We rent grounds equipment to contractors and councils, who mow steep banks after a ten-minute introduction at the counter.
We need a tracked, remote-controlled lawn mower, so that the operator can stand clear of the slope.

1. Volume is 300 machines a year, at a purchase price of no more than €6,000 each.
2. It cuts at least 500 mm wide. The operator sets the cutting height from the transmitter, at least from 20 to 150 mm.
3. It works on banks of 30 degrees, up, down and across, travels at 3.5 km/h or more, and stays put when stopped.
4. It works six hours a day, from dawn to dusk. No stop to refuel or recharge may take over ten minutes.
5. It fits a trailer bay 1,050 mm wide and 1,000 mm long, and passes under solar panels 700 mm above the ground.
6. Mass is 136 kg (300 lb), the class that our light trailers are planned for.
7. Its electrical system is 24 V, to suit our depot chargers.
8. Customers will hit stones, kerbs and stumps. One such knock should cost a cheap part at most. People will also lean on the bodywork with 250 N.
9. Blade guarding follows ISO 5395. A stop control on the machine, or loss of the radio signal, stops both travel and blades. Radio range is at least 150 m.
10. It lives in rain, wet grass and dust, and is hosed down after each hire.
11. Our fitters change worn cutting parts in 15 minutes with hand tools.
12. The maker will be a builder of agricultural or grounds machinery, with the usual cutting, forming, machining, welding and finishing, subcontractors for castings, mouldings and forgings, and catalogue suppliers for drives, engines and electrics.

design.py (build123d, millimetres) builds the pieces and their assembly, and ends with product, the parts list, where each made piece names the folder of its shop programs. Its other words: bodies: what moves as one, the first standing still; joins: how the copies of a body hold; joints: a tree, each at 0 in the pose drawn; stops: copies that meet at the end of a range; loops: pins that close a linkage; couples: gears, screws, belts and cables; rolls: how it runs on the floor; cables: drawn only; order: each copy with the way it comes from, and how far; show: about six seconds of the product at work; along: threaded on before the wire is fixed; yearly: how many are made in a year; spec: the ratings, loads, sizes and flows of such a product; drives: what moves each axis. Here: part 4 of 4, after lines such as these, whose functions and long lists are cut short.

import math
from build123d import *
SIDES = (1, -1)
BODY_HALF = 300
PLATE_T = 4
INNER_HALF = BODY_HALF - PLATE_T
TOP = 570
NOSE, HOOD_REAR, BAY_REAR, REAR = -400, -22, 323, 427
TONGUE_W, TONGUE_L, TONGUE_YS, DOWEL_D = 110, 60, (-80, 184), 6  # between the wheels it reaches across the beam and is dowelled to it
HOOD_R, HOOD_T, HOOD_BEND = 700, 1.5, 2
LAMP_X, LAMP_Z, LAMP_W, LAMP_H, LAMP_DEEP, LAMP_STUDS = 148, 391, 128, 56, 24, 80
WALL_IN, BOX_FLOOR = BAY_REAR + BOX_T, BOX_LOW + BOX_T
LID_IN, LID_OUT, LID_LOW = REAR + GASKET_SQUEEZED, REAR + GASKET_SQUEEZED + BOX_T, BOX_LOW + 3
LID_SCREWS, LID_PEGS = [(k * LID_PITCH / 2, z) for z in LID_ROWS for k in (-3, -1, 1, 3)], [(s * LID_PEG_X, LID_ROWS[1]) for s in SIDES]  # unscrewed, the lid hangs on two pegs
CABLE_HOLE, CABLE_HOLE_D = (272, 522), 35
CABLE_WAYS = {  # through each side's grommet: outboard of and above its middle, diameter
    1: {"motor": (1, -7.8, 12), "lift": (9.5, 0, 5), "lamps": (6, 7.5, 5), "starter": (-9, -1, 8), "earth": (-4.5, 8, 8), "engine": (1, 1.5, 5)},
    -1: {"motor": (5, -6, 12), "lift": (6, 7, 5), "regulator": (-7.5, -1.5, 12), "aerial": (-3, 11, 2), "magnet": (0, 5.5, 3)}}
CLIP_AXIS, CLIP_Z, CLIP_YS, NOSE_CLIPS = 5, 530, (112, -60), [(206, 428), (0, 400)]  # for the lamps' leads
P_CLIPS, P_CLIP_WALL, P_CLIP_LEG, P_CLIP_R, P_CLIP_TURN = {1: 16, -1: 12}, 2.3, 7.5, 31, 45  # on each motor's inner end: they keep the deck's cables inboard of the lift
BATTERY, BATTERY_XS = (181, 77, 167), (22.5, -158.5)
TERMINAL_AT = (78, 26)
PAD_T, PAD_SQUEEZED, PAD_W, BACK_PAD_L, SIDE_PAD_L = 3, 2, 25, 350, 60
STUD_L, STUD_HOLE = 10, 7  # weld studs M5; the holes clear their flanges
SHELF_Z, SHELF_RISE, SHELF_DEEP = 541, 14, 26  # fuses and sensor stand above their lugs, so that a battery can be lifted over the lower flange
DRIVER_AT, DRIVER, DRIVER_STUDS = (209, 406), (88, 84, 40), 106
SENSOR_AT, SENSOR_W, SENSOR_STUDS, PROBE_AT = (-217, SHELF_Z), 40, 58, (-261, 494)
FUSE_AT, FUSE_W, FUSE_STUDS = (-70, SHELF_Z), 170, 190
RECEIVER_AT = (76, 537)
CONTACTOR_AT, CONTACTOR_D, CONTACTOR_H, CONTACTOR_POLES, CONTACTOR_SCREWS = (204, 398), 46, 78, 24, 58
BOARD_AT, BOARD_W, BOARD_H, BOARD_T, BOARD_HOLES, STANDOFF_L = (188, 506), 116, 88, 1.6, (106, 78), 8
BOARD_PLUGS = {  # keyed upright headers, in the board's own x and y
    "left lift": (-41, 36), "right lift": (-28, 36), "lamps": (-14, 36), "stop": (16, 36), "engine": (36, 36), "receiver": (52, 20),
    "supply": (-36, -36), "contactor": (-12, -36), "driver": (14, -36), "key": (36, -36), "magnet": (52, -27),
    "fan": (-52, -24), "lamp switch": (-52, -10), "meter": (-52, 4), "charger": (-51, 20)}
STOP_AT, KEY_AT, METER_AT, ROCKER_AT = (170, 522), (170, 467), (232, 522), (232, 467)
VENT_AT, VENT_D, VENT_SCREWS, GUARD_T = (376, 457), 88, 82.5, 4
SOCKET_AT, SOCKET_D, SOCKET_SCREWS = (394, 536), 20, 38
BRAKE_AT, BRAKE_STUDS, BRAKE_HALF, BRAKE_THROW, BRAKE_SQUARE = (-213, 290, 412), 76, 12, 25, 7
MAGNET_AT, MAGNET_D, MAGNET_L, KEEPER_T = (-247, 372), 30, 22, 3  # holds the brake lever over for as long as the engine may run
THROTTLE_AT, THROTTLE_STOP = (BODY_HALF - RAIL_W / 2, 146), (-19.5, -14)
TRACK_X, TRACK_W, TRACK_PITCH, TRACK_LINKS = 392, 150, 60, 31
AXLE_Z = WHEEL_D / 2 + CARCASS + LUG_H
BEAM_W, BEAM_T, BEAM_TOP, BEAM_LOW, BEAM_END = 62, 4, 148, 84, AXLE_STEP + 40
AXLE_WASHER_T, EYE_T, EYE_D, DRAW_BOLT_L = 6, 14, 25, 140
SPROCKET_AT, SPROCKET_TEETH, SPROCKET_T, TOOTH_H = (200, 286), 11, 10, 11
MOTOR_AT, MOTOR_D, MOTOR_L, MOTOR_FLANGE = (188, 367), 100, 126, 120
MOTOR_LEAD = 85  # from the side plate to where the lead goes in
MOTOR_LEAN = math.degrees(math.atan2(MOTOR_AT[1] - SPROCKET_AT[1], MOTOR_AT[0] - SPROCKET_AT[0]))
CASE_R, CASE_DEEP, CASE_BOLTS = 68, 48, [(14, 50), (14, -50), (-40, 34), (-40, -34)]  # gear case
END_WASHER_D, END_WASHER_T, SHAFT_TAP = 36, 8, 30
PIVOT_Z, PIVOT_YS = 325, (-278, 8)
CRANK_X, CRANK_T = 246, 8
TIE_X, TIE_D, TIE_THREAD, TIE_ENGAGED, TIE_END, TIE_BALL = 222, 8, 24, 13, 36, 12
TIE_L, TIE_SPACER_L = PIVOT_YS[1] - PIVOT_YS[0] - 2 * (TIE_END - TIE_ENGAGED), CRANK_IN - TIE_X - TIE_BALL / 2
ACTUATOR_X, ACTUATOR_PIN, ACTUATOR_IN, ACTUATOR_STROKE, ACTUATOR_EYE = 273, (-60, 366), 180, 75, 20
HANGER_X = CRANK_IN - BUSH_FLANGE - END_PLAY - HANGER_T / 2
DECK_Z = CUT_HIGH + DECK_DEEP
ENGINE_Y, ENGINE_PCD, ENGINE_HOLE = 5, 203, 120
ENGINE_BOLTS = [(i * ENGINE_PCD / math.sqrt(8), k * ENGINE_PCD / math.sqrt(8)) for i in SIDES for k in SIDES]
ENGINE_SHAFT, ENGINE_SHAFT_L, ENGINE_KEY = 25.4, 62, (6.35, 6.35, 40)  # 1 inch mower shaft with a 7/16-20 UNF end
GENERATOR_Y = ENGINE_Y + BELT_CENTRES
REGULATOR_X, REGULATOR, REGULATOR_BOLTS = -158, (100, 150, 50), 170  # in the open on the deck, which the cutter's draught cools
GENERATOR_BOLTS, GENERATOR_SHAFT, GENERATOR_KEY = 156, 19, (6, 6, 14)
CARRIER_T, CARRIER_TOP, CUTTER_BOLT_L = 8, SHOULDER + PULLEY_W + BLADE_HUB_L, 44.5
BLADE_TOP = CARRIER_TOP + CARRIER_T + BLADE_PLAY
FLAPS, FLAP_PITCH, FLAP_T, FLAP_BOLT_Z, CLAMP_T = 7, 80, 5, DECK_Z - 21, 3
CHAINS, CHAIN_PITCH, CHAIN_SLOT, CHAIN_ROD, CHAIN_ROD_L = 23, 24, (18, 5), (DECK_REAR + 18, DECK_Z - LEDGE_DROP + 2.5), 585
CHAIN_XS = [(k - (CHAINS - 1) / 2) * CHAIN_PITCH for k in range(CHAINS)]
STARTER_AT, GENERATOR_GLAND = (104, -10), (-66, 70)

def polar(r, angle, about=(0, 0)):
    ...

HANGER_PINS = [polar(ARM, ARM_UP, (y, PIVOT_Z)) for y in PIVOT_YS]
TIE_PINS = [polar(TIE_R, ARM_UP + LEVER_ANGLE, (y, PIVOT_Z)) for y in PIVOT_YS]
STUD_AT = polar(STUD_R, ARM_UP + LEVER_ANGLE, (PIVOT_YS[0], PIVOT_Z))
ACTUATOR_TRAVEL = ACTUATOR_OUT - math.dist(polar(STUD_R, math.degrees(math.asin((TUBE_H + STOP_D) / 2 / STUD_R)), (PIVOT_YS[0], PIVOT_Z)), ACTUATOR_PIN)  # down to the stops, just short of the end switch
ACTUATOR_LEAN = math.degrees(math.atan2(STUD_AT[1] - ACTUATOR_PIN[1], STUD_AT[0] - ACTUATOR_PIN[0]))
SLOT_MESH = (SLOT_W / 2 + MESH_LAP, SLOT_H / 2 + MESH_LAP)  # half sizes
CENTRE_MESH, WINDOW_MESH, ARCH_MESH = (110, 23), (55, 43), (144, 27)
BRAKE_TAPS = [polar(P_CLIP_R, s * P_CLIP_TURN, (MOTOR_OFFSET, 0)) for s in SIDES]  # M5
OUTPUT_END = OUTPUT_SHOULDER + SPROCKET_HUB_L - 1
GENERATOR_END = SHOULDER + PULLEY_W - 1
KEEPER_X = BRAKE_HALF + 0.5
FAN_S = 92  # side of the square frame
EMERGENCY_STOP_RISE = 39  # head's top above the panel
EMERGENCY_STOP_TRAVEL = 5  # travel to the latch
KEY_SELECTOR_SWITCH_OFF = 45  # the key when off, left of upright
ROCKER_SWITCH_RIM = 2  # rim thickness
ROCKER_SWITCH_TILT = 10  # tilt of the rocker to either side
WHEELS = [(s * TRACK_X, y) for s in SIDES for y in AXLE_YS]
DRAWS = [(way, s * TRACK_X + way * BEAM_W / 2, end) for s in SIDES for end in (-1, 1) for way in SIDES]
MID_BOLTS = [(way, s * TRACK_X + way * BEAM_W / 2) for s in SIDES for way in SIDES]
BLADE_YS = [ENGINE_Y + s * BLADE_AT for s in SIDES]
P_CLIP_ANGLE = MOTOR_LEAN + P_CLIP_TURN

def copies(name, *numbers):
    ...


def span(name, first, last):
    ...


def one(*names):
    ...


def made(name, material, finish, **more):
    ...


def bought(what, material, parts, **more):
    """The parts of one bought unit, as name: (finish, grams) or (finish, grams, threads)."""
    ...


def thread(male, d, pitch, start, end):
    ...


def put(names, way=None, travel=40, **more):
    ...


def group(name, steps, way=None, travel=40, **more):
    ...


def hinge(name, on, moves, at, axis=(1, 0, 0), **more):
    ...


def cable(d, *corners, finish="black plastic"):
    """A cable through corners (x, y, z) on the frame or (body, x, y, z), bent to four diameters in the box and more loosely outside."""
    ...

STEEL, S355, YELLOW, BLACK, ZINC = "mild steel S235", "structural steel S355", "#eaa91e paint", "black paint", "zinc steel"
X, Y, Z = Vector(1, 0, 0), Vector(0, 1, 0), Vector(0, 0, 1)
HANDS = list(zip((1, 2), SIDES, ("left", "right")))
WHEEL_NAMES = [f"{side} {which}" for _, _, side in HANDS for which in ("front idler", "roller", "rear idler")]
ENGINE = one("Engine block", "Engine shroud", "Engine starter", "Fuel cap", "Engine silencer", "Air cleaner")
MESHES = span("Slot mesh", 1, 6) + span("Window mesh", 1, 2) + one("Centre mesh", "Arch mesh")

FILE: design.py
TRANSMITTER = one("Transmitter case", "Transmitter keys", "Transmitter panel", "Transmitter screen") + span("Transmitter stick", 1, 2) + span("Transmitter toggle", 1, 4)

PIECES = {
    **{k: v for name in ("Side plate left", "Side plate right", "Gusset") for k, v in made(name, S355, YELLOW).items()},
    **{k: v for name in ("Rear box", "Box lid", "Side tube", "Front tube", "Rear tube", "Track beam", "Draw lug", "Actuator ear", "Ear base", "Hood", "Hood rib", "Inner cover", "Vent hood") for k, v in made(name, STEEL, YELLOW).items()},
    **{k: v for name in ("Deck", "Hanger", "Long rib", "Cross rib", "Belt guard", "Tailpipe", "Clamp bar", "Cross tube", "Crank hub", "Sprocket hub") for k, v in made(name, STEEL, BLACK).items()},
    **{k: v for name in ("Front crank", "Rear crank", "Crank stud", "Sprocket", "Blade carrier") for k, v in made(name, S355, BLACK).items()},
    **{k: v for name in ("Wheel disc", "Wheel hub", "Axle washer", "End washer", "Battery strap", "Keeper", "Tie rod") for k, v in made(name, STEEL, ZINC).items()},
    **{k: v for name in ("Axle", "Axle collar", "Pivot pin", "Hanger pin", "Actuator pin", "Engine pulley", "Generator pulley", "Blade hub", "Tie spacer") for k, v in made(name, "steel C45", ZINC).items()},
    **made("Blade bush", "steel C45", "blackened steel"),
    **made("Blade", "alloy steel 42CrMo4", "blackened steel"),
    **made("Flap", "rubber NR", "black rubber"),
    **made("Lid gasket", "foam", "black foam"),  # closed-cell EPDM
    **made("Control board", "FR4", "green plastic"),

    **bought(f"rubber track {TRACK_W} x {TRACK_PITCH} x {TRACK_LINKS}, steel cords and drive bars", "rubber", {"Track": ("#303236 rubber", 6600)}, flexible=True),
    **bought("gear motor 24 V 800 W, 30:1 spur gearbox, 100 rpm, 69 N m, spring brake", "aluminium and steel", {
        "Gear case": ("aluminium", 1900, [thread(False, 8, 1.25, [u, v, 0], [u, v, 20]) for u, v in CASE_BOLTS]), "Track motor": (BLACK, 3000),
        "Motor brake": ("aluminium", 550, [thread(False, 5, 0.8, [x, y, -MOTOR_L], [x, y, 10 - MOTOR_L]) for x, y in BRAKE_TAPS]),
        "Gearmotor shaft": ("bright steel", 450, [thread(False, 10, 1.5, [0, 0, OUTPUT_END], [0, 0, OUTPUT_END - SHAFT_TAP])])}),
    **bought(f"electric linear actuator 24 V, 1500 N, 6 mm/s, stroke {ACTUATOR_STROKE}, self-locking, end switches, push-only", "aluminium and steel", {
        "Actuator housing": ("aluminium", 690), "Actuator cap": ("black plastic", 10), "Actuator rod": ("chrome", 220)}),
    **bought("vertical-shaft four-stroke petrol mower motor 224 cc, 4.4 kW at 3200 rpm, 24 V electric and rope start, spring-set flywheel brake with ignition and starter cut-out", "aluminium and steel", {
        "Engine block": ("aluminium", 10300, [thread(False, 8, 1.25, [x, y, 0], [x, y, 20]) for x, y in ENGINE_BOLTS]), "Engine shroud": ("#d8261c plastic", 1100), "Engine starter": ("black plastic", 550),
        "Fuel cap": ("black plastic", 40), "Engine silencer": ("blackened steel", 700), "Air cleaner": ("black plastic", 450),
        "Crankshaft": ("bright steel", 850, [thread(False, 11.11, 1.27, [0, 0, ENGINE_SHAFT_L], [0, 0, ENGINE_SHAFT_L - SHAFT_TAP])])}),
    **bought("permanent-magnet generator 28 V 1500 W at 3500 rpm", "aluminium and steel", {
        "Generator bearing": ("bright steel", 80), "Generator": ("aluminium", 2640, [thread(False, 8, 1.25, [s * GENERATOR_BOLTS / 2, 0, 0], [s * GENERATOR_BOLTS / 2, 0, 18]) for s in SIDES]),
        "Generator rotor": ("bright steel", 1700, [thread(False, 10, 1.5, [0, 0, GENERATOR_END], [0, 0, GENERATOR_END - SHAFT_TAP])])}),
    **bought("V-belt A, 13 x 8, inside length 710", "rubber", {"Belt": ("black rubber", 78)}, flexible=True),
    **{name: {"bought": f"expanded steel mesh 0.6 mm, cut to {2 * w:g} x {2 * h:g}", "material": STEEL, "finish": "#c98f3c paint"}
       for name, (w, h) in (("Slot mesh", SLOT_MESH), ("Centre mesh", CENTRE_MESH), ("Window mesh", WINDOW_MESH), ("Arch mesh", ARCH_MESH))},
    **bought("LED work lamp 24 V 6 W with red marker rim, 130 x 58, plug-in lead, IP67", "polycarbonate", {
        "Lamp base": ("#e9d3cc plastic", 70, [thread(True, 5, 0.8, [s * LAMP_STUDS / 2, 0, 0], [s * LAMP_STUDS / 2, 0, -11]) for s in SIDES]),
        "Lamp rim": ("#d62839 plastic", 60), "Lamp lens": ("#a9adb3 plastic", 25)}),
    **bought("sealed lead battery 12 V 20 Ah, 181 x 77 x 167", "ABS and lead", {"Battery": ("black plastic", 5700)}),
    **bought(f"self-adhesive foam strip {PAD_W} x {PAD_T}, {BACK_PAD_L} long", "foam", {"Battery pad": ("black foam", 4)}),
    **bought(f"self-adhesive foam strip {PAD_W} x {PAD_T}, {SIDE_PAD_L} long", "foam", {"Battery side pad": ("black foam", 0.7)}),
    **bought("dual motor driver 24 V, 2 x 50 A, 100 A peak, brake outputs", "aluminium", {"Motor driver": ("black anodised aluminium", 420)}),
    **bought("finned rectifier and charge regulator 28 V 55 A, potted, IP67, battery current limited by a remote sensor", "aluminium", {"Regulator": ("aluminium", 1050)}),
    **bought("battery current sensor 200 A with temperature probe", "PA6 and copper", {"Charge sensor": ("black plastic", 60)}),
    **bought("covered fuse bar with a negative stud, bolt-in fuses 125, 70, 70 and 10 A", "PA6", {"Main fuse": ("black plastic", 170)}),
    **bought("radio receiver 2.4 GHz, 7 channels, 5 V, on foam tape", "ABS", {"Receiver": ("black plastic", 10)}),
    **bought("sealed DC contactor 200 A, 24 V coil", "PA6 and copper", {"Contactor": ("black plastic", 340, [thread(False, 5, 0.8, [s * CONTACTOR_SCREWS / 2, 0, 0], [s * CONTACTOR_SCREWS / 2, 0, 12]) for s in SIDES])}),
    **bought("snap-in panel voltmeter 24 V, gasketed, IP65", "ABS", {"Voltmeter": ("black plastic", 20)}),
    **bought("charging socket 24 V 3 A with flap", "PA6", {"Charge socket": ("black plastic", 18)}),
    **bought("fan filter guard 92 x 92 with filter mat", "ABS", {"Vent guard": ("black plastic", 20)}),
    **bought("spacer sleeve 8 x 4.3 x 30, aluminium", "aluminium", {"Vent spacer": ("aluminium", 2.9)}),
    **bought("pan head screw M4 x 50, cross recess, zinc plated", "steel", {"Vent screw": (ZINC, 4.8, [thread(True, 4, 0.7, [0, 0, -12], [0, 0, -50])])}),
    **bought("axial fan 92 x 92 x 25, 24 V, 87 m3/h", "pbt, glass-filled", {"Fan frame": ("black plastic", 49.9), "Fan rotor": ("dark grey plastic", 34.4)}),
    **bought("emergency stop button 22 mm, 40 mm head, twist release, 2 NC", "pa6", {
        "Stop button body": ("black plastic", 14, [thread(True, 22, 1.5, [0, 0, -13], [0, 0, -0.5])]), "Stop button head": ("red plastic", 14),
        "Stop button nut": ("grey plastic", 4, [thread(False, 22, 1.5, [0, 0, -8.1], [0, 0, -2])]), "Stop button contacts": ("grey plastic", 28)}),
    **bought("panel key switch 22 mm, off, on and spring-return reset, 2 NO, IP65", "pa6", {
        "Key switch head": ("black plastic", 12, [thread(True, 22, 1.5, [0, 0, -2], [0, 0, -16])]), "Key switch lock": ("chrome", 24),
        "Key switch nut": ("grey plastic", 2.5, [thread(False, 22, 1.5, [0, 0, -2], [0, 0, -6.9])]), "Key switch contacts": ("grey plastic", 31)}),
    **bought("rectangular rocker switch 21 x 15, cut-out 19.2 x 13, 1-pole, 10 A, sealed, IP65", "pa66", {"Lamp switch housing": ("black plastic", 3), "Lamp switch rocker": ("red plastic", 1)}),
    **bought("throttle lever with friction pivot, for a sheathed cable", "zinc", {"Throttle base": ("chrome", 55), "Throttle lever": ("chrome", 25), "Throttle grip": ("black plastic", 12)}),
    **bought("engine brake lever without detent, square-ended shaft, for a sheathed cable", "PA6 and steel", {
        "Engine brake housing": ("black plastic", 70), "Engine brake knob": ("black plastic", 60, [thread(True, 5, 0.8, [-KEEPER_X - KEEPER_T, 0, 0], [-KEEPER_X - KEEPER_T - 7, 0, 0])])}),
    **bought(f"holding electromagnet 24 V 3.5 W, 150 N, {MAGNET_D} x {MAGNET_L}, IP65", "steel", {"Brake magnet": (ZINC, 95, [thread(False, 5, 0.8, [0, 0, 2], [0, 0, STUD_L + 3])])}),
    **bought("radio transmitter 2.4 GHz, 7 channels, two sticks", "ABS", {
        "Transmitter case": ("#d3d5da plastic", 480), "Transmitter keys": ("black plastic", 30), "Transmitter panel": ("#6d727a plastic", 5), "Transmitter screen": ("#bcc3bd plastic", 10),
        "Transmitter stick": ("brass", 4), "Transmitter toggle": ("chrome", 5)}),
    **{k: v for _, s, side in HANDS for k, v in bought(
        f"membrane grommet for a 35 mm hole and {len(CABLE_WAYS[s])} cables, 2 mm panel", "rubber", {f"Grommet {side}": ("black rubber", 6)}, flexible=True).items()},
    **bought("self-adhesive cable clip 19 x 19, for 4 to 5 mm", "pa66", {"Cable clip": ("black plastic", 1.1)}),
    **{k: v for _, s, side in HANDS for k, v in bought(f"cushioned cable clamp, P shape, for a {P_CLIPS[s]} mm bundle, M5", "zinc steel", {f"P-clip {side}": (ZINC, 8)}).items()},
    **{k: v for name in ("Wall stud", "Deck stud") for k, v in bought(
        f"weld stud M5 x {STUD_L}, ISO 13918 PT, steel 4.8, copper plated", STEEL, {name: ("copper plated steel", 1.5, [thread(True, 5, 0.8, [0, 0, 2], [0, 0, STUD_L])])}).items()},
    **bought(f"plain weld pin 5 x {STUD_L}, ISO 13918 UT, steel 4.8, copper plated", STEEL, {"Lid peg": ("copper plated steel", 1.6)}),
    **bought(f"tapped weld stud M3 x 5 x {STANDOFF_L}, ISO 13918 IT, steel 4.8, copper plated", STEEL, {"Standoff": ("copper plated steel", 1.1, [thread(False, 3, 0.5, [0, 0, STANDOFF_L], [0, 0, STANDOFF_L - 5])])}),
    **{k: v for name in ("Flange nut", "Guard nut") for k, v in bought(
        "serrated flange nut M5, class 8, zinc plated, DIN 6923", "steel, class 8", {name: (ZINC, 2.1, [thread(False, 5, 0.8, [0, 0, 0], [0, 0, 5])])}).items()},
    **bought("rotary shaft seal 30 x 47 x 7, type AS, nbr", "rubber", {"Wheel seal": ("black rubber", 15.8)}),
    **bought("heavy washer DIN 6340 M10, 28 x 4, hardened to 350 HV", "hardened steel", {"Pulley washer": (ZINC, 16.6)}),
    **bought("link chain DIN5685-A 4 x 19, 3 links, 100 kg, zinc-plated", "mild steel", {"Guard chain": (ZINC, 17)}),
    **bought("sealed ball bearing 6204-2RS C3, 20 x 47 x 14", "bearing steel", {"Bearing inner ring": ("bright steel", 36), "Bearing outer ring": ("bright steel", 70)}),
    **bought("tube end plug for tube 40 x 30 x 1-2.5", "polyethylene", {"Side tube plug": ("black plastic", 7.1)}),
    **bought("tube end plug for tube dia. 25 x 1-2.5", "polyethylene", {"Cross tube plug": ("black plastic", 2.9)}),
    **bought("female rod end M8, right-hand, bore 8, 10 kN", "zinc steel", {"Rod end": (ZINC, 32.7, [thread(False, 8, 1.25, [0, 0, -36], [0, 0, -20])]), "Rod end ball": ("chrome", 10.3)}),
    **bought("flanged plain bush 16 x 18 x 17, flange 24, plastic", "filled pa6 with solid lubricant", {"Pivot bush": ("dark grey plastic", 1.6)}),
    **bought("flanged plain bush 12 x 14 x 9, flange 20, plastic", "filled pa6 with solid lubricant", {"Hanger bush": ("dark grey plastic", 0.8)}),
    **bought("shaft circlip DIN 471 16 x 1, groove 15.2 x 1.1", "spring steel", {"Pivot circlip": ("blackened spring steel", 0.8)}, flexible=True),
    **bought("shaft circlip DIN 471 12 x 1, groove 11.5 x 1.1", "spring steel", {"Hanger circlip": ("blackened spring steel", 0.5)}, flexible=True),
    **bought("parallel key DIN6885 A 8 x 7 x 32, steel C45", "steel C45", {"Sprocket key": ("bright steel", 13.3)}),
    **bought("parallel key DIN6885 A 6 x 6 x 14, steel C45", "steel C45", {"Generator key": ("bright steel", 3.6)}),
    **bought("parallel key 1/4 inch square x 40, steel C45", "steel C45", {"Engine key": ("bright steel", 12)}),
    **bought("swing eye bolt DIN 444 M12 x 140", "steel, class 8.8", {"Draw bolt": ("blackened steel", 150, [thread(True, 12, 1.75, [20, 0, 0], [DRAW_BOLT_L, 0, 0])])}),
    **bought("hex flange bolt M8 x 16, class 8.8, zinc plated, DIN 6921", "steel, class 8.8", {"Flange bolt": (ZINC, 15.9, [thread(True, 8, 1.25, [0, 0, -2.5], [0, 0, -16])])}),
    **bought("hex flange bolt M8 x 20, class 8.8, zinc plated, DIN 6921", "steel, class 8.8", {"Carrier bolt": (ZINC, 17.2, [thread(True, 8, 1.25, [0, 0, -2.5], [0, 0, -20])])}),
    **bought("hexagon bolt 7/16-20 UNF x 1 3/4, grade 8", "steel", {"Cutter bolt": (ZINC, 44, [thread(True, 11.11, 1.27, [0, 0, 0], [0, 0, -CUTTER_BOLT_L])])}),
    **{name: {"bought": size} for name, size in {
        "Idler bolt": "ISO4017 M12x40", "Roller bolt": "ISO4017 M12x25", "Draw nut": "ISO4032 M12", "Beam dowel": f"ISO2338 {DOWEL_D}x{BEAM_T + PLATE_T}",
        "End bolt": "ISO4017 M10x30", "Blade bolt": "ISO4017 M10x30", "Tie bolt": "ISO4017 M8x35", "Tie nut": "ISO4035 M8", "Rod nut": "ISO4035 M5", "Flap bolt": "ISO4017 M6x20", "Hood screw": "ISO4762 M6x12",
        "Hood washer": "ISO7089 M6", "Throttle screw": "ISO4762 M5x30", "Box screw": "ISO7045 M5x8", "Guard screw": "ISO7045 M4x14", "Board screw": "ISO7045 M3x6",
        "Chain rod": f"ROD M5x{CHAIN_ROD_L}", "Cover bolt": "ISO4017 M6x16", "Case screw": "ISO7380 M8x16", "Clinch nut": "CLINCH M5", "Actuator clip": "DIN6799 8",
        **{f"Lock nut M{d}": f"ISO10511 M{d}" for d in (4, 5, 6, 10)}}.items()},
}
PIECES["Tie rod"]["threads"] = [thread(True, 8, 1.25, [0, 0, s * TIE_L / 2], [0, 0, s * (TIE_L / 2 - TIE_THREAD)]) for s in SIDES]
PIECES["Hood screw"]["finish"] = ZINC
PIECES["Engine silencer"]["material"] = STEEL


def on_crank(k):
    """What turns with crank k (1 and 2 at the front, 3 and 4 at the rear), apart from its plate."""
    return [f"{name}-{k}" for name in ("Crank hub", "Pivot bush", "Rod end ball", "Tie spacer", "Tie bolt", "Hanger pin", "Hanger circlip")] + [f"Pivot bush-{k + 4}"]


BODIES = {
    "frame": ["Side plate left-1"],
    **{f"{side} sprocket": [f"{name}-{k}" for name in ("Gearmotor shaft", "Sprocket key", "Sprocket hub", "Sprocket", "End washer", "End bolt")] for k, _, side in HANDS},
    **{name: [f"Wheel disc-{k}", f"Wheel hub-{k}", *copies("Bearing outer ring", 2 * k - 1, 2 * k), *copies("Wheel seal", 2 * k - 1, 2 * k)] for k, name in enumerate(WHEEL_NAMES, 1)},
    "front cranks": span("Front crank", 1, 2) + span("Crank stud", 1, 2) + span("Actuator clip", 3, 4) + span("Cross tube plug", 1, 2) + ["Cross tube-1"] + on_crank(1) + on_crank(2),
    **{f"{side} rear crank": [f"Rear crank-{k}"] + on_crank(k + 2) for k, _, side in HANDS},
    **{f"{side} tie rod": [f"Tie rod-{k}", *copies("Rod end", k, k + 2), *copies("Tie nut", k, k + 2)] for k, _, side in HANDS},
    **{f"{side} actuator": [f"Actuator housing-{k}", f"Actuator cap-{k}"] for k, _, side in HANDS},
    **{f"{side} actuator rod": [f"Actuator rod-{k}"] for k, _, side in HANDS},
    "deck": one("Deck", "Inner cover", "Belt guard", "Chain rod", "Generator", "Regulator", "Belt", "Tailpipe") + ENGINE + span("Flap", 1, 2 * FLAPS) + span("Flap bolt", 1, 2 * FLAPS)
    + [copy for name in ("Hanger", "Hanger bush", "Deck stud", "Guard nut") for copy in span(name, 1, 4)] + span("Cover bolt", 1, 6) + span("Flange bolt", 1, 6)
    + [copy for name in ("Long rib", "Cross rib", "Clamp bar", "Generator bearing", "Rod nut") for copy in span(name, 1, 2)] + span("Lock nut M6", 1, 2 * FLAPS + 6) + span("Lock nut M5", 5, 6),
    "cutter": one("Crankshaft", "Engine key", "Engine pulley", "Blade hub", "Cutter bolt", "Blade carrier") + ["End washer-3"] + span("Carrier bolt", 1, 2) + span("Blade bush", 1, 2) + span("Blade bolt", 1, 2) + span("Lock nut M10", 1, 2),
    **{f"blade {k}": [f"Blade-{k}"] for k in (1, 2)},
    **{f"chain {k}": [f"Guard chain-{k}"] for k in range(1, CHAINS + 1)},
    "key": one("Key switch lock"), "stop button": one("Stop button head"), "lamp switch": one("Lamp switch rocker"), "fan": one("Fan rotor"),
    "throttle": one("Throttle lever", "Throttle grip"), "engine brake": one("Engine brake knob", "Keeper") + ["Flange nut-11"],
    "generator rotor": one("Generator rotor", "Generator key", "Generator pulley", "Pulley washer") + ["End bolt-3"],
}

# Welds are MIG fillets; the mesh is tacked, and the studs are welded by capacitor discharge before box and deck are folded.
# Plates find their places by tabs, halvings and dowels, which are welded over and ground flush. The tubes lie in a fixture that holds the side plates by their pivot holes.
# Bolts in tapped holes, and the plain nuts on tie rods and chain rod, get medium thread locker.
JOINS = [
    *[[f"Side plate {side}-1", other, "weld"] for k, _, side in HANDS for other in ("Rear box-1", "Rear tube-1", f"Side tube-{k}", f"Track beam-{k}", *span("Gusset", 3 * k - 2, 3 * k))],
    *[["Front tube-1", f"Side tube-{k}", "weld"] for k in (1, 2)],
    *[[f"Draw lug-{k}", f"Track beam-{(k + 3) // 4}", "weld"] for k in range(1, 9)],
    *[[f"Ear base-{k}", other, "weld"] for k, _, side in HANDS for other in (f"Side plate {side}-1", f"Side tube-{k}", *copies("Actuator ear", 2 * k - 1, 2 * k))],
    *[[f"Beam dowel-{k}", f"Track beam-{(k + 1) // 2}", "weld"] for k in range(1, 5)],
    *[[name, "Hood-1", "weld"] for name in span("Hood rib", 1, 2) + MESHES],
    *[[f"Wheel disc-{k}", f"Wheel hub-{k}", "weld"] for k in range(1, 7)],
    *[[f"{name}-{k}", f"Wheel hub-{(k + 1) // 2}", "press"] for name in ("Bearing outer ring", "Wheel seal") for k in range(1, 13)],
    *[[f"Sprocket-{k}", f"Sprocket hub-{k}", "weld"] for k in (1, 2)],
    *[[f"Front crank-{k}", other, "weld"] for k in (1, 2) for other in (f"Crank hub-{k}", f"Crank stud-{k}", "Cross tube-1")],
    *[[f"Rear crank-{k}", f"Crank hub-{k + 2}", "weld"] for k in (1, 2)],
    *[[f"Pivot bush-{k + more}", f"Crank hub-{k}", "press"] for k in range(1, 5) for more in (0, 4)],
    *[[f"Side tube plug-{k + more}", f"Side tube-{k}", "press"] for k in (1, 2) for more in (0, 2)],
    *[[f"Cross tube plug-{k}", "Cross tube-1", "press"] for k in (1, 2)],
    *[[name, "Deck-1", "weld"] for name in span("Hanger", 1, 4) + span("Long rib", 1, 2) + span("Cross rib", 1, 2) + span("Deck stud", 1, 4)],
    *[[f"Cross rib-{k}", other, "weld"] for k in (1, 2) for other in copies("Hanger", 2 * k - 1, 2 * k) + span("Long rib", 1, 2)],
    ["Tailpipe-1", "Engine silencer-1", "weld"],
    *[[f"Hanger bush-{k}", f"Hanger-{k}", "press"] for k in range(1, 5)],
    *[[name, "Rear box-1", "weld"] for name in span("Wall stud", 1, 11) + span("Lid peg", 1, 2) + span("Standoff", 1, 6)],
    *[[name, "Rear box-1", "press"] for name in span("Clinch nut", 1, len(LID_SCREWS))],
    *[[f"Cable clip-{k + more}", sheet, "glue"] for k in (1, 2) for more, sheet in ((0, "Side plate left-1"), (2, "Hood-1"))],
    ["Receiver-1", "Rear box-1", "glue"], ["Lid gasket-1", "Box lid-1", "glue"], *[[pad, "Battery strap-1", "glue"] for pad in one("Battery pad") + span("Battery side pad", 1, 2)],
    ["Key switch contacts-1", "Key switch head-1", "press"],
    ["Voltmeter-1", "Box lid-1", "snap"], ["Lamp switch housing-1", "Box lid-1", "snap"],
    ["Transmitter case-1", "Hood-1", "rests"],
]

ACTUATOR_AXIS = (0, *polar(1, ACTUATOR_LEAN))
JOINTS = [
    *[hinge(f"{side} track", "frame", f"{side} sprocket", (s * TRACK_X, *SPROCKET_AT)) for _, s, side in HANDS],
    *[hinge(name, "frame", name, (x, y, AXLE_Z)) for name, (x, y) in zip(WHEEL_NAMES, WHEELS)],
    *[hinge(f"{side} actuator swing", "frame", f"{side} actuator", (s * ACTUATOR_X, *ACTUATOR_PIN)) for _, s, side in HANDS],
    {"name": "lift", "type": "slide", "on": "left actuator", "moves": "left actuator rod", "at": (ACTUATOR_X, *STUD_AT), "axis": ACTUATOR_AXIS, "range": [-round(ACTUATOR_TRAVEL, 1), 0]},
    {"name": "right lift", "type": "slide", "on": "right actuator", "moves": "right actuator rod", "at": (-ACTUATOR_X, *STUD_AT), "axis": ACTUATOR_AXIS, "range": [-round(ACTUATOR_TRAVEL, 1), 0]},
    hinge("front cranks", "frame", "front cranks", (0, PIVOT_YS[0], PIVOT_Z)),
    *[hinge(f"{side} rear crank", "frame", f"{side} rear crank", (s * CRANK_X, PIVOT_YS[1], PIVOT_Z)) for _, s, side in HANDS],
    *[hinge(f"{side} tie rod", "front cranks", f"{side} tie rod", (s * TIE_X, *TIE_PINS[0])) for _, s, side in HANDS],
    hinge("deck", "front cranks", "deck", (0, *HANGER_PINS[0])),
    hinge("cutter", "deck", "cutter", (0, ENGINE_Y, DECK_Z), (0, 0, -1)),
    *[hinge(f"blade {k}", "cutter", f"blade {k}", (0, y, DECK_Z - BLADE_TOP), (0, 0, 1), holds_by="load") for k, y in enumerate(BLADE_YS, 1)],
    hinge("generator", "deck", "generator rotor", (0, GENERATOR_Y, DECK_Z), (0, 0, -1)),
    *[hinge(f"chain {k}", "deck", f"chain {k}", (x, *CHAIN_ROD), slack=True) for k, x in enumerate(CHAIN_XS, 1)],
    hinge("throttle", "frame", "throttle", (*THROTTLE_AT, TOP), Z, range=[-30, 40], holds_by=one("Throttle base", "Throttle lever")),
    hinge("engine brake", "frame", "engine brake", BRAKE_AT, range=[0, BRAKE_THROW], holds_by="hand"),  # the brake's spring pulls it back unless the magnet holds it
    hinge("key", "frame", "key", (KEY_AT[0], LID_OUT, KEY_AT[1]), Y, range=[-2 * KEY_SELECTOR_SWITCH_OFF, 0]),
    {"name": "stop button", "type": "slide", "on": "frame", "moves": "stop button", "at": (STOP_AT[0], LID_OUT + EMERGENCY_STOP_RISE, STOP_AT[1]), "axis": -Y, "range": [0, EMERGENCY_STOP_TRAVEL]},
    hinge("lamp switch", "frame", "lamp switch", (ROCKER_AT[0], LID_OUT + ROCKER_SWITCH_RIM / 2, ROCKER_AT[1]), Z, range=[0, 2 * ROCKER_SWITCH_TILT]),
    hinge("fan", "frame", "fan", (INNER_HALF, *VENT_AT)),
]
LOOPS = [loop for _, s, side in HANDS for loop in (
    {"between": [f"{side} actuator rod", "front cranks"], "at": (s * ACTUATOR_X, *STUD_AT), "axis": X},
    {"between": [f"{side} tie rod", f"{side} rear crank"], "at": (s * TIE_X, *TIE_PINS[1]), "axis": X},
    {"between": ["deck", f"{side} rear crank"], "at": (s * HANGER_X, *HANGER_PINS[1]), "axis": X})]


def frame_steps():
    steps = [put("Rear box-1"), put(span("Wall stud", 1, 8) + span("Lid peg", 1, 2) + span("Standoff", 1, 6), Y, 20), put(span("Wall stud", 9, 11), -Y, 20),
             put(span("Clinch nut", 1, len(LID_SCREWS)), Y, 10), put("Rear tube-1", -Z)]
    for k, s, side in HANDS:
        ears = group(f"{side} ears", [put(f"Ear base-{k}"), put(copies("Actuator ear", 2 * k - 1, 2 * k), Z)], X * -s, 60)
        beam = group(f"{side} beam", [put(f"Track beam-{k}"), put(copies("Draw lug", 4 * k - 3, 4 * k - 1), X), put(copies("Draw lug", 4 * k - 2, 4 * k), -X)], -Z, 60)
        steps += group(f"{side} side", [put(f"Side plate {side}-1"), *ears, put(f"Side tube-{k}", X * -s, 60), *beam, put(copies("Beam dowel", 2 * k - 1, 2 * k), Z, 20),
                                        put(span("Gusset", 3 * k - 2, 3 * k), X * s, 90)], X * s, 80)
    return steps + [put("Front tube-1", -Z, 60), put(span("Side tube plug", 1, 2), -Y, 20), put(span("Side tube plug", 3, 4), Y, 20)]


def wheel_steps():
    steps = []
    for k, name in enumerate(WHEEL_NAMES, 1):
        bearing = [[f"Bearing inner ring-{n}", f"Bearing outer ring-{n}"] for n in (2 * k - 1, 2 * k)]
        ends = [put(f"{piece}-{n}", X * s, 20) for piece in ("Wheel seal", "Axle collar") for n, s in zip((2 * k - 1, 2 * k), SIDES)]
        steps += group(name, [put(f"Wheel hub-{k}"), put(f"Wheel disc-{k}", X, 60), put(bearing[0], X), put(f"Axle-{k}", -X, 70), put(bearing[1], -X), *ends], -Z, 130)
    for k, (way, _, end) in enumerate(DRAWS, 1):
        steps += [*group(f"draw bolt {k}", [put(f"Draw bolt-{k}"), put(f"Draw nut-{k}", Y * -end, 90)], Y * end, 80), put(f"Axle washer-{k}", -Z, 45),
                  put(f"Idler bolt-{k}", X * way, 45), put(f"Draw nut-{k + 8}", Y * -end, 70)]
    for k, (way, _) in enumerate(MID_BOLTS, 1):
        steps += [put(f"Axle washer-{k + 8}", X * way, 20), put(f"Roller bolt-{k}", X * way, 30)]
    return steps


def drive_steps(k, s, side):
    unit = [f"{name}-{k}" for name in ("Gear case", "Track motor", "Motor brake", "Gearmotor shaft")]
    return [put(unit, X * s, 150), put(span("Case screw", 4 * k - 3, 4 * k), X * -s, 25), put(f"Sprocket key-{k}", (0, *polar(1, MOTOR_LEAN)), 15),
            *group(f"{side} sprocket", [put(f"Sprocket hub-{k}"), put(f"Sprocket-{k}", X * s)], X * s, 60),
            put(f"End washer-{k}", X * s, 15), put(f"End bolt-{k}", X * s, 35), put(f"Track-{k}", in_place="wound")]  # levered over the slackened idlers


def lift_steps():
    def bushes(k, s):
        return [put(f"Pivot bush-{k}", X * s, 20), put(f"Pivot bush-{k + 4}", X * -s, 20)]

    front = [put("Cross tube-1")]
    for k, s, side in HANDS:
        front += group(f"{side} front crank", [put(f"Front crank-{k}"), put([f"Crank hub-{k}", f"Crank stud-{k}"], X * s)], X * s, 30)
    for k, s, _ in HANDS:
        front += [put(f"Cross tube plug-{k}", X * s, 20), *bushes(k, s), put([f"Actuator {part}-{k}" for part in ("housing", "cap", "rod")], X * s), put(f"Actuator clip-{k + 2}", Z, 20)]
    steps = group("front cranks", front, Z, 260)
    for k, s, side in HANDS:
        steps += [put(f"Pivot pin-{k}", X * s, 90), put(f"Pivot circlip-{k}", X * -s, 10), put(f"Actuator pin-{k}", X * -s, 45), put(f"Actuator clip-{k}", path=[Z * 16, Y * 14, X * -s * 120])]
        steps += group(f"{side} rear crank", [put(f"Rear crank-{k}"), put(f"Crank hub-{k + 2}", X * s), *bushes(k + 2, s)], X * -s, 60)
        steps += [put(f"Pivot pin-{k + 2}", X * s, 90), put(f"Pivot circlip-{k + 2}", X * -s, 10)]
        rod = [put(f"Tie rod-{k}"), put(f"Tie nut-{k}", -Y, 25), put(f"Tie nut-{k + 2}", Y, 25), put([f"Rod end-{k}", f"Rod end ball-{k}"], -Y, 25), put([f"Rod end-{k + 2}", f"Rod end ball-{k + 2}"], Y, 25)]
        steps += [put(copies("Tie spacer", k, k + 2), X * -s, 20), *group(f"{side} tie rod", rod, path=[X * -s * 40, Y * 40, Z * 260]), put(copies("Tie bolt", k, k + 2), X * -s, 40)]
    return steps


def deck_steps():
    # The frame hangs from a hoist while the deck goes in. The endless belt is laid on with the generator slid forward, not wound
    cutter = [put("Blade hub-1"), put("Blade carrier-1", -Z), put(span("Carrier bolt", 1, 2), -Z, 25), put(span("Blade", 1, 2), -Z), put(span("Blade bush", 1, 2), -Z, 20),
              put(span("Blade bolt", 1, 2), -Z), put(span("Lock nut M10", 1, 2), Z, 25)]
    bench = [put("Deck-1"), put(span("Deck stud", 1, 4), -Z, 20), put(span("Hanger", 1, 4) + span("Long rib", 1, 2), Z), put(span("Cross rib", 1, 2), path=[Z * 40, Y * 40]),
             put(copies("Hanger bush", 1, 3), X, 15), put(copies("Hanger bush", 2, 4), -X, 15),
             put(span("Flap", 1, 2 * FLAPS), -Y), put(span("Clamp bar", 1, 2), -Y), put(span("Flap bolt", 1, 2 * FLAPS), -Y, 30),
             put(span("Lock nut M6", 1, FLAPS), path=[Y * 12, Z * -100]), put(span("Lock nut M6", FLAPS + 1, 2 * FLAPS), path=[Y * 12, Z * 40]), put("Regulator-1", Z, 130),
             *group("engine", [put(ENGINE + ["Crankshaft-1"]), put("Tailpipe-1", -Y, 50)], Z, 90), put(span("Flange bolt", 1, 4), -Z, 25),
             put(one("Generator", "Generator rotor") + span("Generator bearing", 1, 2), Z, 60), put(span("Flange bolt", 5, 6), -Z, 25),
             put("Engine key-1", Y, 12), put("Generator key-1", X, 12), put(["Engine pulley-1", "Generator pulley-1"], -Z, 70), put("Pulley washer-1", -Z, 15), put("End bolt-3", -Z, 35), put("Belt-1", in_place="wound"),
             put("Belt guard-1", -Z, 70), put(span("Guard nut", 1, 4), -Z, 15),
             put("Inner cover-1", Z, 170), put(span("Cover bolt", 1, 6), Z, 30), put(span("Lock nut M6", 2 * FLAPS + 1, 2 * FLAPS + 6), -Z, 25),
             put(span("Rod nut", 1, 2), Z, 40), put(span("Guard chain", 1, CHAINS), -Z, 60),
             put("Chain rod-1", X, CHAIN_ROD_L + 10), put("Lock nut M5-5", X, 15), put("Lock nut M5-6", -X, 15),
             *group("cutter", cutter, -Z, 60), put("End washer-3", -Z, 15), put("Cutter bolt-1", -Z, 50)]
    return [*group("deck", bench, -Z, 520), *[step for k, s, _ in HANDS for step in (put(copies("Hanger pin", k, k + 2), X * -s, 30), put(copies("Hanger circlip", k, k + 2), path=[X * s * 4, Z * 30, X * -s * 40]))]]


def electric_steps():
    lid = [put("Box lid-1"), put("Lid gasket-1", -Y, 10), put(one("Stop button body", "Stop button head"), Y), put("Stop button nut-1", -Y), put("Stop button contacts-1", -Y),
           put(one("Key switch head", "Key switch lock"), Y), put("Key switch nut-1", -Y), put("Key switch contacts-1", -Y), put(one("Lamp switch housing", "Lamp switch rocker"), Y), put("Voltmeter-1", Y)]
    lever = [put(one("Engine brake housing", "Engine brake knob")), put("Keeper-1", -X, 20), put("Flange nut-11", -X, 15)]
    return [put(one("Grommet left", "Grommet right"), -Y, 15), put(span("Cable clip", 1, 2), -X, 12),
            *[put(name, X * -s, 20) for k, s, side in HANDS for name in (f"P-clip {side}-1", f"Box screw-{k + 10}")],
            put("Brake magnet-1", -Y, 20), *group("brake lever", lever, path=[Y * -12, Z * 230]), put(span("Flange nut", 9, 10), path=[Y * -9, X * 30, Z * 220]), put("Box screw-13", -Y, 20), put("Flange nut-12", Y, 15),
            put("Motor driver-1", path=[Y * 14, Z * 18, Y * 110]), put(span("Flange nut", 3, 4), Y, 15),
            put("Vent guard-2", -X), put(span("Vent spacer", 5, 8), -X), put("Vent hood-2", -X), put(span("Vent screw", 5, 8), -X, 55), put(span("Lock nut M4", 5, 8), X, 15),
            put("Charge socket-1", X), put(span("Guard screw", 1, 2), X, 20), put(span("Lock nut M4", 9, 10), path=[X * -30, Y * 80]),
            put(one("Fan frame", "Fan rotor"), Y, 120), *[put(copies("Lock nut M4", k, k + 2), path=[Z * 14 * s, Y * 110]) for k, s, _ in HANDS],
            put("Vent guard-1", X), put(span("Vent spacer", 1, 4), X), put("Vent hood-1", X), put(span("Vent screw", 1, 4), X, 55),
            put(one("Charge sensor", "Main fuse"), path=[Y * 14, Z * -17, Y * 110]), put(one("Receiver", "Control board"), path=[Y * 14, Z * -2.5, Y * 110]),
            put(span("Flange nut", 5, 8), Y, 15), put(span("Board screw", 1, 6), Y, 15),
            *[put(name, path=[Y * 22, Z * 19, Y * 90]) for name in span("Battery", 1, 2)],
            *group("strap", [put("Battery strap-1"), put("Battery pad-1", -Y, 90), *[put(f"Battery side pad-{k}", X * -s, 20) for k, s, _ in HANDS]], Y, 110), put(span("Flange nut", 1, 2), Y, 15),
            put("Contactor-1", path=[Z * 25, Y * 70]), put(span("Box screw", 1, 2), -Z, 20), *group("lid", lid, Y, 80), put(span("Box screw", 3, 10), Y, 20),
            put(one("Throttle base", "Throttle lever", "Throttle grip"), Z), put("Throttle screw-1", Z), put("Lock nut M5-7", path=[Z * -28, X * -40])]


def hood_steps():
    # The skin is tacked to its ribs while they are screwed to the frame, which sets the hood's width; here it is built aside
    bench = [put("Hood-1"), put("Hood rib-1", X), put("Hood rib-2", -X), put(MESHES, -Z), put([f"Lamp {part}-1" for part in ("base", "rim", "lens")], -Y),
             put([f"Lamp {part}-2" for part in ("base", "rim", "lens")], -Y), put(span("Lock nut M5", 1, 4), Y, 15), put(span("Cable clip", 3, 4), Y, 12)]
    screws = [put(span(name, 5 * k - 4, 5 * k), X * s, 20) for k, s, _ in HANDS for name in ("Hood washer", "Hood screw")]
    return [*group("hood", bench, Z - Y, 200), *screws, put(TRANSMITTER, Z, 60)]


def plug(name, rise):
    """The first two corners of a lead that rises from its plug on the control board."""
    x, z = BOARD_AT[0] - BOARD_PLUGS[name][0], BOARD_AT[1] + BOARD_PLUGS[name][1]
    return [(x, WALL_IN + STANDOFF_L + BOARD_T + high, z) for high in (0, rise)]


def through(side, way, before, after):
    """The corners that lead a cable straight through its hole in a grommet."""
    out, up, _ = CABLE_WAYS[side][way]
    return [(side * (CABLE_HOLE[0] + out), BAY_REAR + y, CABLE_HOLE[1] + up) for y in (before, 5, -3, -after)]


def through_clip(side, inboard=0, out=0):
    """The corners that lead a cable down and forward through the P-clip on a motor."""
    d = P_CLIPS[side]
    middle = polar(P_CLIP_R + P_CLIP_LEG + d / 2 + out, P_CLIP_ANGLE, MOTOR_AT)
    return [(side * (BODY_HALF - MOTOR_L - P_CLIP_WALL - d / 2 - inboard), *polar(along, P_CLIP_ANGLE + 90, middle)) for along in (-70, -7, 7)]


def from_bar(x, lane):
    """The first two corners of a cable that leaves the fuse bar for its lane under the box's roof."""
    return [(x, y, BAR_Z - 4) for y in (BAR_FACE, lane)]


def service_loop(y, high, low):
    """A lid's lead runs out and back behind the batteries, so the lid can be set down beside the box."""
    return [(LOOP_END + (low - LOOP_LOW), y, z) for z in (high, low)]


def on_deck(*corners):
    return [("deck", x, y, DECK_Z + z) for x, y, z in corners]


def into_starter(x, low, fore, high):
    """A loop on the deck beside the starter, which pays out as the deck goes down."""
    return on_deck((x, 75, low), (x, fore, low), (x, fore, high), (x, STARTER_Y, high), (STARTER_X, STARTER_Y, high))


def into_motor(side):
    return [(side * (BODY_HALF - MOTOR_LEAD), *polar(MOTOR_D / 2 + high, MOTOR_LEAN, MOTOR_AT)) for high in (45, -6)]


def into_actuator(side, name):
    gland = polar(44, ACTUATOR_LEAN - 90, ACTUATOR_PIN)
    return [(f"{name} actuator", side * ACTUATOR_X, *polar(along, ACTUATOR_LEAN, gland)) for along in (-35, 6)]


POLE_Y, POLE_Z = WALL_IN + BATTERY[1] / 2 + TERMINAL_AT[1], BOX_FLOOR + BATTERY[2]
MINUS_X, LINK_FROM, LINK_TO, PLUS_X = [x + s * TERMINAL_AT[0] for x in BATTERY_XS for s in SIDES]
LIVE_X, SWITCHED_X, STUD_Z = CONTACTOR_AT[0] - CONTACTOR_POLES / 2, CONTACTOR_AT[0] + CONTACTOR_POLES / 2, BOX_FLOOR + CONTACTOR_H
DRIVER_FACE, DRIVER_TOP = WALL_IN + DRIVER[2], DRIVER_AT[1] + DRIVER[1] / 2
BAR_FACE, BAR_Y, BAR_Z = WALL_IN + SHELF_DEEP, WALL_IN + SHELF_DEEP / 2, SHELF_Z + SHELF_RISE
STARTER_X, STARTER_Y = STARTER_AT[0] + 28, ENGINE_Y + STARTER_AT[1]
TERMINAL_X = REGULATOR_X - REGULATOR[0] / 2 + 14
LAMP_LEAD, PLATE_RUN, NOSE_RUN = NOSE + 6, INNER_HALF - CLIP_AXIS, NOSE + HOOD_T + CLIP_AXIS
LOOP_END, LOOP_LOW = -90, 462
RED, GREY = "red plastic", "grey plastic"

# Rails:
#   24 V battery: two 12 V blocks in series, through the current sensor to the fuse bar. Every branch has its own fuse there, and returns to its negative stud.
#   28 V charge, 55 A, 70 A fuse: generator, regulator, fuse bar. The regulator carries the loads, but lowers its voltage to keep the batteries' own current,
#       which the sensor measures, under 6 A (0.3 C); the probe beside them takes off 48 mV a kelvin. The socket charges at 3 A through the board.
#   24 V drive, 84 A rated and 160 A peak, 125 A slow fuse: through the 200 A contactor to the motor driver, which feeds each track motor and its brake
#       by one conduit (2 x 10 + 2 x 0.5 mm2).
#   24 V control, 10 A fuse at the bar and 7.5 A on the board: through the key. It feeds the voltmeter, the fan, the lamps by their switch,
#       the two 24 V actuators in parallel by a reversing relay pair, and the starter's solenoid by a relay.
#   24 V armed, 0.5 A: through both NC contacts of the stop button to the coils of contactor, relays and brake magnet. A relay holds it on once the key has been turned to reset.
#   24 V start, 45 A for seconds, 70 A fuse: to the starter's solenoid and back.
#   5 V, 0.3 A: from the board's converter to the receiver, whose aerial is led out of the steel box; 3.3 V from that to the controller and its accelerometer.
#       The controller sends the driver one pulse train a track.
# The stop button or the key drops the armed rail: the track brakes close, lift and starter stop, the ignition is earthed, and the magnet lets go of the lever,
# so the flywheel brake stops the blades. Releasing the button starts nothing. Radio stop, loss of signal and tipping drop the same coils through the controller.
# From 33 degrees nose up, short of where the mower would rear over, the controller sounds the beeper and lets it only back down.
# Cables end in ring terminals or keyed plugs, of which only the board's sockets are drawn
CABLES = [
    # In the box; the heavy cables are 16 mm2
    cable(8, (LINK_TO + 6, POLE_Y, POLE_Z - 6), (LINK_FROM - 6, POLE_Y, POLE_Z - 6), finish=RED),  # battery to battery
    cable(8, (PLUS_X, POLE_Y, POLE_Z), (PLUS_X, POLE_Y, BAR_Z), (SENSOR_AT[0] - 10, BAR_FACE, BAR_Z), finish=RED),  # plus to the sensor
    cable(8, (SENSOR_AT[0] + SENSOR_W / 2, BAR_Y, BAR_Z), (FUSE_AT[0] - FUSE_W / 2, BAR_Y, BAR_Z), finish=RED),  # sensor to the fuses
    cable(8, (MINUS_X, POLE_Y, POLE_Z), (71, 365, 545), (55, BAR_Y + 6, BAR_Z), (FUSE_AT[0] + FUSE_W / 2, BAR_Y + 6, BAR_Z)),  # minus to the negative stud
    cable(8, *from_bar(-55, 410), (191, 406, 555), (LIVE_X, CONTACTOR_AT[1], STUD_Z), finish=RED),  # 125 A fuse to the contactor
    cable(8, (SWITCHED_X, CONTACTOR_AT[1] - 4, STUD_Z - 5), (SWITCHED_X, DRIVER_FACE, STUD_Z - 5), finish=RED),  # contactor to the driver
    cable(8, *from_bar(-40, 402), (194, 394, 550), (CONTACTOR_AT[0], 390, DRIVER_TOP - 7), (CONTACTOR_AT[0], DRIVER_FACE, DRIVER_TOP - 7)),  # the driver's return
    cable(4, *from_bar(-70, 416), (186, 414, 543), (246, 372, 490), *plug("supply", 21)[::-1], finish=RED),  # 10 A fuse and negative stud to the board
    cable(4, *plug("contactor", 26), (196, 376, CONTACTOR_H + BOX_FLOOR - 16)),
    cable(4, *plug("driver", 20), (174, 357, DRIVER_TOP)),

    cable(3, *plug("fan", 17), (260, 360, 493), (271, VENT_AT[0], 507), (INNER_HALF - 2, VENT_AT[0], VENT_AT[1] + FAN_S / 2 + 2)),
    cable(4, *plug("charger", 35), (BODY_HALF - 22, *SOCKET_AT)),
    cable(4, *plug("receiver", 21), (RECEIVER_AT[0], 351, RECEIVER_AT[1]), (RECEIVER_AT[0], WALL_IN + 14, RECEIVER_AT[1]), finish=GREY),
    cable(2, (SENSOR_AT[0] - SENSOR_W / 2, BAR_Y, BAR_Z), (-249, 338, 555), (-255, 335, 510), (PROBE_AT[0], WALL_IN + 5, PROBE_AT[1] + 4), finish=GREY),  # temperature probe
    cable(3, (SENSOR_AT[0] + 10, BAR_FACE, BAR_Z), (SENSOR_AT[0] + 10, 367, BAR_Z), (-148, 360, BAR_Z), (-148, BAR_FACE, BAR_Z), finish=GREY),  # the sensor's signals, which go on in the regulator's conduit

    # To the lid
    cable(4, *plug("stop", 20), (140, 354, 535), (114, 382, 536), *service_loop(413, 535, 462), (96, 413, 462), (140, 394, 495), (STOP_AT[0] - 10, LID_OUT - 39, STOP_AT[1] - 14)),
    cable(5, *plug("key", 23), (128, 372, 500), (113, 403, 518), *service_loop(419, 527, 470), (110, 419, 470), (130, 401, 456), (KEY_AT[0] - 15, LID_OUT - 37, KEY_AT[1] - 15)),
    cable(3, *plug("meter", 17), (146, 386, 510), (115, 411, 514), *service_loop(424, 519, 478), (120, 424, 478), (148, 420, 491), (195, 420, 500), (METER_AT[0] - 18, LID_OUT - 14, METER_AT[1] - 13)),
    cable(4, *plug("lamp switch", 20), (146, 379, 503), (106, 411, 520), *service_loop(413, 511, 486), (120, 413, 486), (150, 413, 496), (237, 410, 495),
          (ROCKER_AT[0] - 4, LID_OUT - 17, ROCKER_AT[1] + 2)),

    # To motors, actuators, lamps and magnet
    cable(12, (240, DRIVER_FACE, DRIVER_TOP - 12), (240, 404, DRIVER_TOP - 12), (258, 403, 509), *through(1, "motor", 17, 40), (240, 232, 475), *into_motor(1)),
    cable(12, (187, 358, DRIVER_TOP), (157, 369, 561), (-34, 357, 561), (-147, 412, 561), (-283, 412, 554), *through(-1, "motor", 24, 45), (-260, 227, 479), *into_motor(-1)),
    cable(5, *plug("left lift", 29), *through(1, "lift", 48, 30), (286, 150, 468), (280, 20, 425), *into_actuator(1, "left")),
    cable(5, *plug("right lift", 25), (193, 357, 519), (129, 353, 515), (110, 343, 529), (-240, 344, 538), *through(-1, "lift", 21, 30), (-290, 150, 468),
          (-280, 20, 425), *into_actuator(-1, "right")),
    cable(5, *plug("lamps", 39), *through(1, "lamps", 53, 24), (PLATE_RUN, 230, CLIP_Z), (PLATE_RUN, -85, CLIP_Z), (282, -300, 462),
          *[(x, y, NOSE_CLIPS[0][1]) for x, y in ((275, NOSE_RUN), (190, NOSE_RUN), (LAMP_X, -376))], (LAMP_X, -376, LAMP_Z + 1), (LAMP_X, LAMP_LEAD, LAMP_Z + 1)),
    cable(4, (LAMP_X, LAMP_LEAD, LAMP_Z - 2), (LAMP_X, -378, LAMP_Z - 2), (95, -378, LAMP_Z), *[(s * 50, NOSE_RUN, NOSE_CLIPS[1][1]) for s in SIDES], (-95, -378, LAMP_Z),
          (-LAMP_X, -378, LAMP_Z), (-LAMP_X, LAMP_LEAD, LAMP_Z)),
    cable(2, (RECEIVER_AT[0] - 21, 331, RECEIVER_AT[1] - 6), (-240, 334, 531), *through(-1, "aerial", 12, 25), (-258, 250, 545), finish=GREY),  # aerial
    cable(3, *plug("magnet", 18), (126, 345, 492), (115, 342, 542), (-240, 339, 531), *through(-1, "magnet", 16, 21), (-261, 292, 489), (-272, 313, MAGNET_AT[1]),
          (MAGNET_AT[0] - MAGNET_D / 2, BAY_REAR - 8, MAGNET_AT[1])),

    # To the deck: each passes a P-clip, and has a loop that pays out as the deck goes down
    cable(12, *from_bar(-135, 384), (-266, 404, 561), *through(-1, "regulator", 32, 15), (-234, 244, 492), *through_clip(-1), (-169, 137, 383),
          *on_deck((-220, -12, 50), (TERMINAL_X, 29, 175), (TERMINAL_X, -60, 175), (TERMINAL_X, -60, REGULATOR[2]))),  # regulator to its 70 A fuse and the negative stud
    cable(12, *on_deck((GENERATOR_GLAND[0], GENERATOR_Y, GENERATOR_GLAND[1]), (-121, GENERATOR_Y, GENERATOR_GLAND[1]), (-119, 143, 55),
                       (TERMINAL_X, 124, 40), (TERMINAL_X, ENGINE_Y + REGULATOR[1] / 2, 40))),  # generator to the regulator, three phases
    cable(8, *from_bar(-25, 391), (256, 383, 553), *through(1, "starter", 23, 34), (200, 235, 487), *through_clip(1, 0, 4), (163, 122, 382), *into_starter(175, 21, -57, 81), finish=RED),  # 70 A fuse to the starter
    cable(8, *from_bar(-10, 381), (220, 377, 558), *through(1, "earth", 22, 47), (219, 243, 486), *through_clip(1, 0, -4), (164, 142, 370), *into_starter(166, 20, -57, 72)),  # the starter's return
    cable(5, *plug("engine", 24), (173, 354, 549), (257, 348, 551), *through(1, "engine", 36, 38), (239, 201, 480), *through_clip(1, -5.4), (175, 133, 377), *into_starter(182, 45, -50, 122)),

    # Sheathed control cables: throttle to carburettor, brake lever to flywheel brake
    cable(5, *[(THROTTLE_AT[0] + THROTTLE_STOP[0], THROTTLE_AT[1] + THROTTLE_STOP[1], z) for z in (TOP - 12, 482)], (184, 208, 497), *through_clip(1, 5.4),
          (159, 138, 380), *on_deck((156, 34, 12), (156, -95, 12), (114, -95, 90), (85, -90, 90), (85, ENGINE_Y - 185, 90))),
    cable(5, (BRAKE_AT[0], BRAKE_AT[1], BRAKE_AT[2] - 28), (BRAKE_AT[0], BRAKE_AT[1], 371), (-176, 247, 359), (-154, 150, 348),
          *on_deck((-155, 60, 62), (-140, -50, 62), (-125, -50, 115), (-125, ENGINE_Y, 115), (-84, ENGINE_Y, 115))),
]

product = {
    "name": "Tracked radio-controlled slope mower",
    "yearly": 300,
    "pieces": PIECES,
    "bodies": BODIES,
    "joins": JOINS,
    "joints": JOINTS,
    "stops": [{"joint": "engine brake", "at": BRAKE_THROW, "between": one("Keeper", "Brake magnet")}, {"joint": "lift", "at": -round(ACTUATOR_TRAVEL, 1), "between": one("Crank stud", "Side tube")}],
    "loops": LOOPS,
    "couples": [
        *[{"follows": name, "drive": f"{HANDS[k // 3][2]} track", "between": [f"Wheel disc-{k + 1}", f"Sprocket-{k // 3 + 1}"], "belt": f"Track-{k // 3 + 1}"} for k, name in enumerate(WHEEL_NAMES)],
        {"follows": "generator", "drive": "cutter", "between": ["Generator pulley-1", "Engine pulley-1"], "belt": "Belt-1"},
    ],
    "drives": [
        *[{"joint": f"{side} track", "by": [f"Gear case-{k}", f"Gearmotor shaft-{k}"], "rated": 69, "peak": 130, "speed": 600, "brake": True} for k, _, side in HANDS],
        *[{"joint": joint, "by": [f"Actuator housing-{k}", f"Actuator rod-{k}"], "rated": 1500, "peak": 1500, "speed": 6, "brake": True}  # no brake, but a self-locking screw
          for k, joint in enumerate(("lift", "right lift"), 1)],
        {"joint": "cutter", "by": ["Engine block-1", "Crankshaft-1"], "rated": 13, "peak": 14, "speed": 19200, "brake": True},  # every stop drops the magnet, and the flywheel brake's spring sets it
    ],
    "rolls": {"along": -Y, "wheels": [["left rear idler", "Wheel disc-3"]], "driven_by": "left rear idler"},  # it runs on two tracks that travel round their wheels, each with its own drive
    "cables": CABLES,
    "order": frame_steps() + wheel_steps() + lift_steps() + [step for hand in HANDS for step in drive_steps(*hand)] + electric_steps() + deck_steps() + hood_steps(),
    "show": [
        {"light": True, "seconds": 0.2},
        {"move": {"engine brake": BRAKE_THROW}, "seconds": 0.3},
        {"move": {"cutter": 720}, "seconds": 0.7},
        {"move": {"lift": -50, "cutter": 2160}, "seconds": 1.5},
        {"move": {"left track": 360, "right track": 360, "cutter": 4320}, "seconds": 2, "steady": True},
        {"move": {"lift": 0, "cutter": 5040}, "seconds": 1.5},
    ],
    "spec": {"size": [930, 900, None], "grams": 136000, "volts": 24, "loads": [
        {"joint": "left track", "newton_metres": 130}, {"on": "Sprocket-1", "newtons": 1500, "way": [0, 0.35, -0.94]}, {"on": "Hood-1", "newtons": 250, "way": [0, 0, -1], "at": [0, -30, TOP - 1]}]},
}
